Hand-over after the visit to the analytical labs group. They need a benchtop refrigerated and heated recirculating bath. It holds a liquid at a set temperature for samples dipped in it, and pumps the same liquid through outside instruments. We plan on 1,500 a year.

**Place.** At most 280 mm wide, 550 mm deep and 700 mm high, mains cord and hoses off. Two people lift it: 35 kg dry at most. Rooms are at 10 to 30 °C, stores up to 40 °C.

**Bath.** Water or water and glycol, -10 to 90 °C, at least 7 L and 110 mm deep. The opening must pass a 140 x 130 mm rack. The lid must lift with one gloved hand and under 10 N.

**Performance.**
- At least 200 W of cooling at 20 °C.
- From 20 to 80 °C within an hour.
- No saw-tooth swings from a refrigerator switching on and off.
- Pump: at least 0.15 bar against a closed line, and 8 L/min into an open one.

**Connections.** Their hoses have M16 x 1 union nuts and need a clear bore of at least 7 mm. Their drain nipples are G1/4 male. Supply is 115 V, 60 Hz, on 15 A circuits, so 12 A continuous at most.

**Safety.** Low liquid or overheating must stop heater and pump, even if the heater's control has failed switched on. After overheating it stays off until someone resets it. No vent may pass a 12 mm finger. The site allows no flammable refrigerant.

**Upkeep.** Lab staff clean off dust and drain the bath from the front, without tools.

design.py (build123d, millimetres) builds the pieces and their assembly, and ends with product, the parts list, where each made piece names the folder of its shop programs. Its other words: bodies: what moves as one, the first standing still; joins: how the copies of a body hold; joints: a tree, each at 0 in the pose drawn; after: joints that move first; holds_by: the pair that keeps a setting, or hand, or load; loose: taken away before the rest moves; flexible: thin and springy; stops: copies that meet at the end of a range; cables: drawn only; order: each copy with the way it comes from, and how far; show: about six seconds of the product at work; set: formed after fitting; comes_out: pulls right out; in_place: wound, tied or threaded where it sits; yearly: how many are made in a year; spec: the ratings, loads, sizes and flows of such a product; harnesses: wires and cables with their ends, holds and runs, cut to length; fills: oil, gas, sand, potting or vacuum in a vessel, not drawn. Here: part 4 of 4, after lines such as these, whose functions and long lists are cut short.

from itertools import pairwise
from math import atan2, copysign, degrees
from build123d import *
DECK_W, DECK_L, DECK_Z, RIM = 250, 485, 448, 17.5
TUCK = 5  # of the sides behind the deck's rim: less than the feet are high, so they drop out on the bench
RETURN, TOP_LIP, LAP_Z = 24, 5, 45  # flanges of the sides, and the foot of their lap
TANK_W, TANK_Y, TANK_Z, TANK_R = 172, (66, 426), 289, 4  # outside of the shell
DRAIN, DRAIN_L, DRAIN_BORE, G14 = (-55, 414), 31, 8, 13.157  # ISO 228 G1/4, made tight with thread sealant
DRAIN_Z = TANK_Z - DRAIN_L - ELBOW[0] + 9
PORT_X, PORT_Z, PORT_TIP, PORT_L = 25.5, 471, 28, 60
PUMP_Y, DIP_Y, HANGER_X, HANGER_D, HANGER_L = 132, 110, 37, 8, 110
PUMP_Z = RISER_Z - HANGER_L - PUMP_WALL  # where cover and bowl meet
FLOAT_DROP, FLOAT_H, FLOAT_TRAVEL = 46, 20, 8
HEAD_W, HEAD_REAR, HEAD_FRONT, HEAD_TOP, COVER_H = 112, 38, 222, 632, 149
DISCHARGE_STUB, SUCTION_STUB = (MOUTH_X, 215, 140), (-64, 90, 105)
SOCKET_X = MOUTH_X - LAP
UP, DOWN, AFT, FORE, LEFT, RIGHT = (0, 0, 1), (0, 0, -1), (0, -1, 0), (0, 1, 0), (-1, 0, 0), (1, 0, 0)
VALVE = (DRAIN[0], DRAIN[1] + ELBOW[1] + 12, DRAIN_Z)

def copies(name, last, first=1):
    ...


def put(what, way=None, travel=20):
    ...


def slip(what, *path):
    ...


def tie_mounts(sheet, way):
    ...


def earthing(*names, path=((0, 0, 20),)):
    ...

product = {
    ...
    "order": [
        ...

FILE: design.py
        {"group": "bath", "steps": [
            put("Tank shell-1"), put("Drain socket-1", DOWN), put("Evaporator-1", UP, 310), put("@tank rear", AFT), put("@tank front", FORE),
            put("@deck", UP), put("@cradle", DOWN, 310), put(copies("Cradle washer", 8, 5), DOWN), put(copies("Cradle nut", 8, 5), DOWN), {"put": ["Jacket-1"], "in_place": "poured"},
            put("Drain elbow-1", DOWN), put(["Drain valve-1", "Drain valve handle-1"], FORE), put("Drain plug-1", FORE)]},
        put("@bath", UP, 260), put(copies("Cradle washer", 4), DOWN, 12), put(copies("Cradle nut", 4), DOWN, 12), put(copies("Brace screw", 2), LEFT), put(copies("Brace screw", 4, 3), RIGHT),
        put("Capillary bed-1", LEFT, 40), {"put": ["Lagging-1", "Inlet lagging-1"], "in_place": "wound"}, {"put": ["Accumulator lagging-1"], "in_place": "wound"},
        put(tie_mounts("Brace-1", RIGHT), RIGHT, 6), *earthing("cord", "compressor", path=[(0, 0, 45), (100, 0, 0)]),
        put(["Signal bushing-1", "Cord bushing-1"], UP), put("Terminal cover-1", FORE, 25), put("Foam strip-1", LEFT), put("Foam strip-2", RIGHT),
        {"group": "wrapper", "steps": [put("Wrapper-1"), put(copies("Lap nut", 3), LEFT), put(["Catch grommet-1", "Catch grommet-3"], FORE, 8)]},
        {"group": "side", "steps": [put("Wrapper side-1"), put(["Catch grommet-2", "Catch grommet-4"], FORE, 8)]},
        slip("@wrapper", (0, 0, -TUCK - 1), (-RETURN - 1, 0, 0), (0, -460, 0)), slip("@side", (0, 0, -TUCK - 1), (40, 0, 0)),
        put("Panel screw-5", AFT), put(copies("Panel screw", 4), FORE), put(copies("Lap screw", 3), RIGHT), put(copies("Panel screw", 9, 6), DOWN),
        {"group": "front", "steps": [put("Front panel-1"), put(copies("Ball stud", 4), AFT)]}, put("@front", FORE, 40),
        {"group": "bridge", "steps": [put("Bridge-1"), put(copies("Bridge standoff", 4), DOWN), put(copies("Bridge spacer", 4), UP)]},
        put("Hatch gasket-1", UP), put("@bridge", UP), put(copies("Bridge screw", 4), UP),
        {"group": "bezel", "steps": [put("Bezel-1"), put("Display-1", AFT), put(copies("Display screw", 4), AFT), put(["Keypad-1", "Pane-1"], FORE)]},
        {"group": "chassis", "steps": [
            put("Chassis-1"), put("Cover nut-1", FORE), put("Cover nut-2", AFT), put(copies("Earth stud", 7, 4) + copies("Floor stud", 5), DOWN), put("@bezel", FORE), put(copies("Bezel screw", 4), AFT),
            *earthing("inlet", "outlet"), put(tie_mounts("Chassis-1", UP), UP), put("Edge guard-1", FORE, 5), put("Edge guard-2", LEFT, 5),
            put(["Terminal block-1", "Safety relay-1", "Fuse holder-1"], UP), put(copies("Floor nut", 5), UP), put("Fuse-1", UP),
            put(["Head fan-1", "Head fan rotor-1"], FORE), put(copies("Head fan screw", 4), AFT), put(copies("Head fan nut", 4), FORE),
            put(["Mains switch-1", "Rocker-1"], AFT, 30), put(["Mains inlet-1", "Outlet-1"], AFT, 30)]},
        {"group": "shelf", "steps": [
            put("Shelf-1"), put(copies("Shelf nut", 2), FORE), put(copies("Shelf nut", 4, 3), AFT), put(copies("Shelf nut", 6, 5), UP), put(copies("Standoff", 4), DOWN),
            put(tie_mounts("Shelf-1", UP), UP), put(tie_mounts("Shelf-1", DOWN), DOWN),
            put("Relay-1", DOWN), put(copies("Relay screw", 4, 3), DOWN, 30), put("Power supply-1", DOWN), put(copies("Supply washer", 2), UP), put(copies("Supply screw", 2), UP)]},
        {"group": "board", "steps": [put("Controller board-1"), put("Jack-1", UP)]},
        *[{"group": f"port {i}", "steps": [put(f"Port tube-{i}"), put(f"Port-{i}", AFT)]} for i in (1, 2)],
        {"group": "shaft", "steps": [put("Pump shaft-1"), put("Slinger-1", UP)]},
        {"group": "head", "steps": [
            put("Riser-1"), put("Earth stud-3", DOWN), put("@port 1", UP, 140), put("@port 2", UP, 140), *earthing("riser"),
            put(copies("Sensor seal", 3, 2), UP, 30), put(["Probe-1", "Cut-out bulb-1"], UP, 170), put(copies("Sensor nut", 3, 2), DOWN, 140),
            put([*copies("Heater seal", 2), "Sensor seal-1"], DOWN), put("Heater-1", DOWN, 45), put(copies("Heater nut", 2), UP, 45), {"put": ["Bulb tie-1"], "in_place": "tied"},
            put(["Float switch-1", "Float-1"], DOWN), put("Sensor nut-1", UP, 30),
            put(copies("Hanger", 2), DOWN), put(copies("Hanger screw", 2), UP, 35),
            put(copies("Motor spacer", 2), UP, 30), put(["Pump motor-1", "Pump motor rotor-1"], UP, 60), put(copies("Motor nut", 2), DOWN),
            put("V-ring-1", DOWN, 32), put("@shaft", DOWN, 30), put("Set screw-1", (-1, 1, 0), 6),
            put("Riser gasket-1", DOWN, 170), put(copies("Gasket stop", 4), DOWN), put("Head plate-1", DOWN, 170), put(copies("Pillar", 4), UP, 30), put(copies("Riser screw", 4), DOWN),
            put("Pump cover-1", DOWN, 60), put("Impeller-1", DOWN), put("Impeller washer-1", DOWN), put("Impeller screw-1", DOWN),
            put("Pump bowl-1", DOWN, 50), put(copies("Pump washer", 2), DOWN), put(copies("Pump screw", 2), DOWN),
            put("@chassis", UP, 40), put(copies("Chassis screw", 2), UP, 150), put(copies("Chassis screw", 4, 3), UP, 9), *earthing("strap"),
            put("@shelf", UP, 80), put(copies("Shelf screw", 2), AFT), put(copies("Shelf screw", 4, 3), FORE), *earthing("supply"), put(copies("Loom bushing", 3), UP, 10),
            slip("@board", (0, 6, 0), (0, 0, 35)), put(copies("Board screw", 4), UP),
            slip(["Cut-out-1", "Cut-out dial-1", "Reset button-1"], (0, -11, 0), (0, 0, 45)), put(copies("Cut-out screw", 2), FORE),
            put("Cover-1", UP, 150), put("Cover washer-1", AFT), put("Cover screw-1", AFT), put("Cover washer-2", FORE), put("Cover screw-2", FORE)]},
        put("Hatch gasket-2", UP), put("@head", UP, 170), put(copies("Plate washer", 4), UP), put(copies("Plate screw", 4), UP),
        put("Power plug-1", AFT), put("Signal plug-1", AFT), put("Warning label-1", UP),
        {"group": "lid", "steps": [put("Lid-1"), put("Lid liner-1", DOWN), put("Handle-1", UP), put(copies("Handle screw", 2), DOWN), put("Warning label-2", UP)]},
        put("@lid", UP),
    ],
    "show": [
        {"move": {"lid": 80}, "seconds": 1}, {"move": {"float": FLOAT_TRAVEL}, "seconds": 0.4}, {"move": {"lid": 0}, "seconds": 1},
        {"move": {"rocker": 16}, "seconds": 0.4}, {"light": True, "seconds": 0.4},
        {"move": {"pump": -2160, "condenser fan": 2160, "head fan": 2880}, "seconds": 3, "steady": True},
    ],
    "fills": [{"in": "Tank shell-1", "of": "water", "litres": 8}],  # the sealed circuit is charged with 175 g of R134a

    "spec": {
        "size": [DECK_W, None, HEAD_TOP], "volts": 115, "watts": 1100, "grams": 29000, "rpm": 3000, "range_c": [-20, 100], "bar": 20.7,
        "hot": {"Heater-1": 120}, "vacuum": [], "meets": ["water", "ethylene glycol"],
        "wetted": ["Tank shell-1", *copies("Tank end", 2), "Drain socket-1", "Drain elbow-1", "Evaporator-1", "Coil comb-1", "Pump bowl-1", "Pump cover-1", "Impeller-1", "Pump shaft-1", "Heater-1",
                   "Probe-1", "Cut-out bulb-1", "Bulb tie-1", "Float switch-1", "Float-1", "Drain valve-1", *copies("Port", 2), *copies("Port tube", 2), *copies("Hanger", 2)],
        "mates": [["Port-1", "M16x1"], ["Port-2", "M16x1"], ["Drain valve-1", "G1/4"]],
        "loads": [{"in": c, "bar": 20.7} for c in ("Discharge line-1", "Hairpin-1", "Liquid line-1")] + [{"in": c, "bar": 10.3} for c in ("Evaporator-1", "Accumulator-1", "Suction line-1")],
        "flows": [  # the water passages are rated 0.3 bar; the pump gives 0.2
            {"of": "water", "bar": 0.3, "in": [PORT_X, DIP_Y, PUMP_Z + 6], "out": [PORT_X, PORT_TIP + 4, PORT_Z], "bore": 7.5},
            {"of": "water", "bar": 0.3, "in": [-PORT_X, PORT_TIP + 4, PORT_Z], "out": [-PORT_X, DIP_Y, PUMP_Z + 6], "bore": 7.5},
            {"of": "water", "bar": 0.02, "in": [*DRAIN, TANK_Z - 3], "out": [VALVE[0], VALVE[1] + 10, DRAIN_Z], "open": {"front panel": 120, "plug": 2520, "drain": 90}, "shut": {"drain": 0}, "bore": 7.5},
            {"of": "refrigerant R134a", "bar": 20.7, "in": [SOCKET_X + 2, *DISCHARGE_STUB[1:]], "out": [SUCTION_STUB[0] + 2, *SUCTION_STUB[1:]], "bore": 0.7},
        ],
    },
}
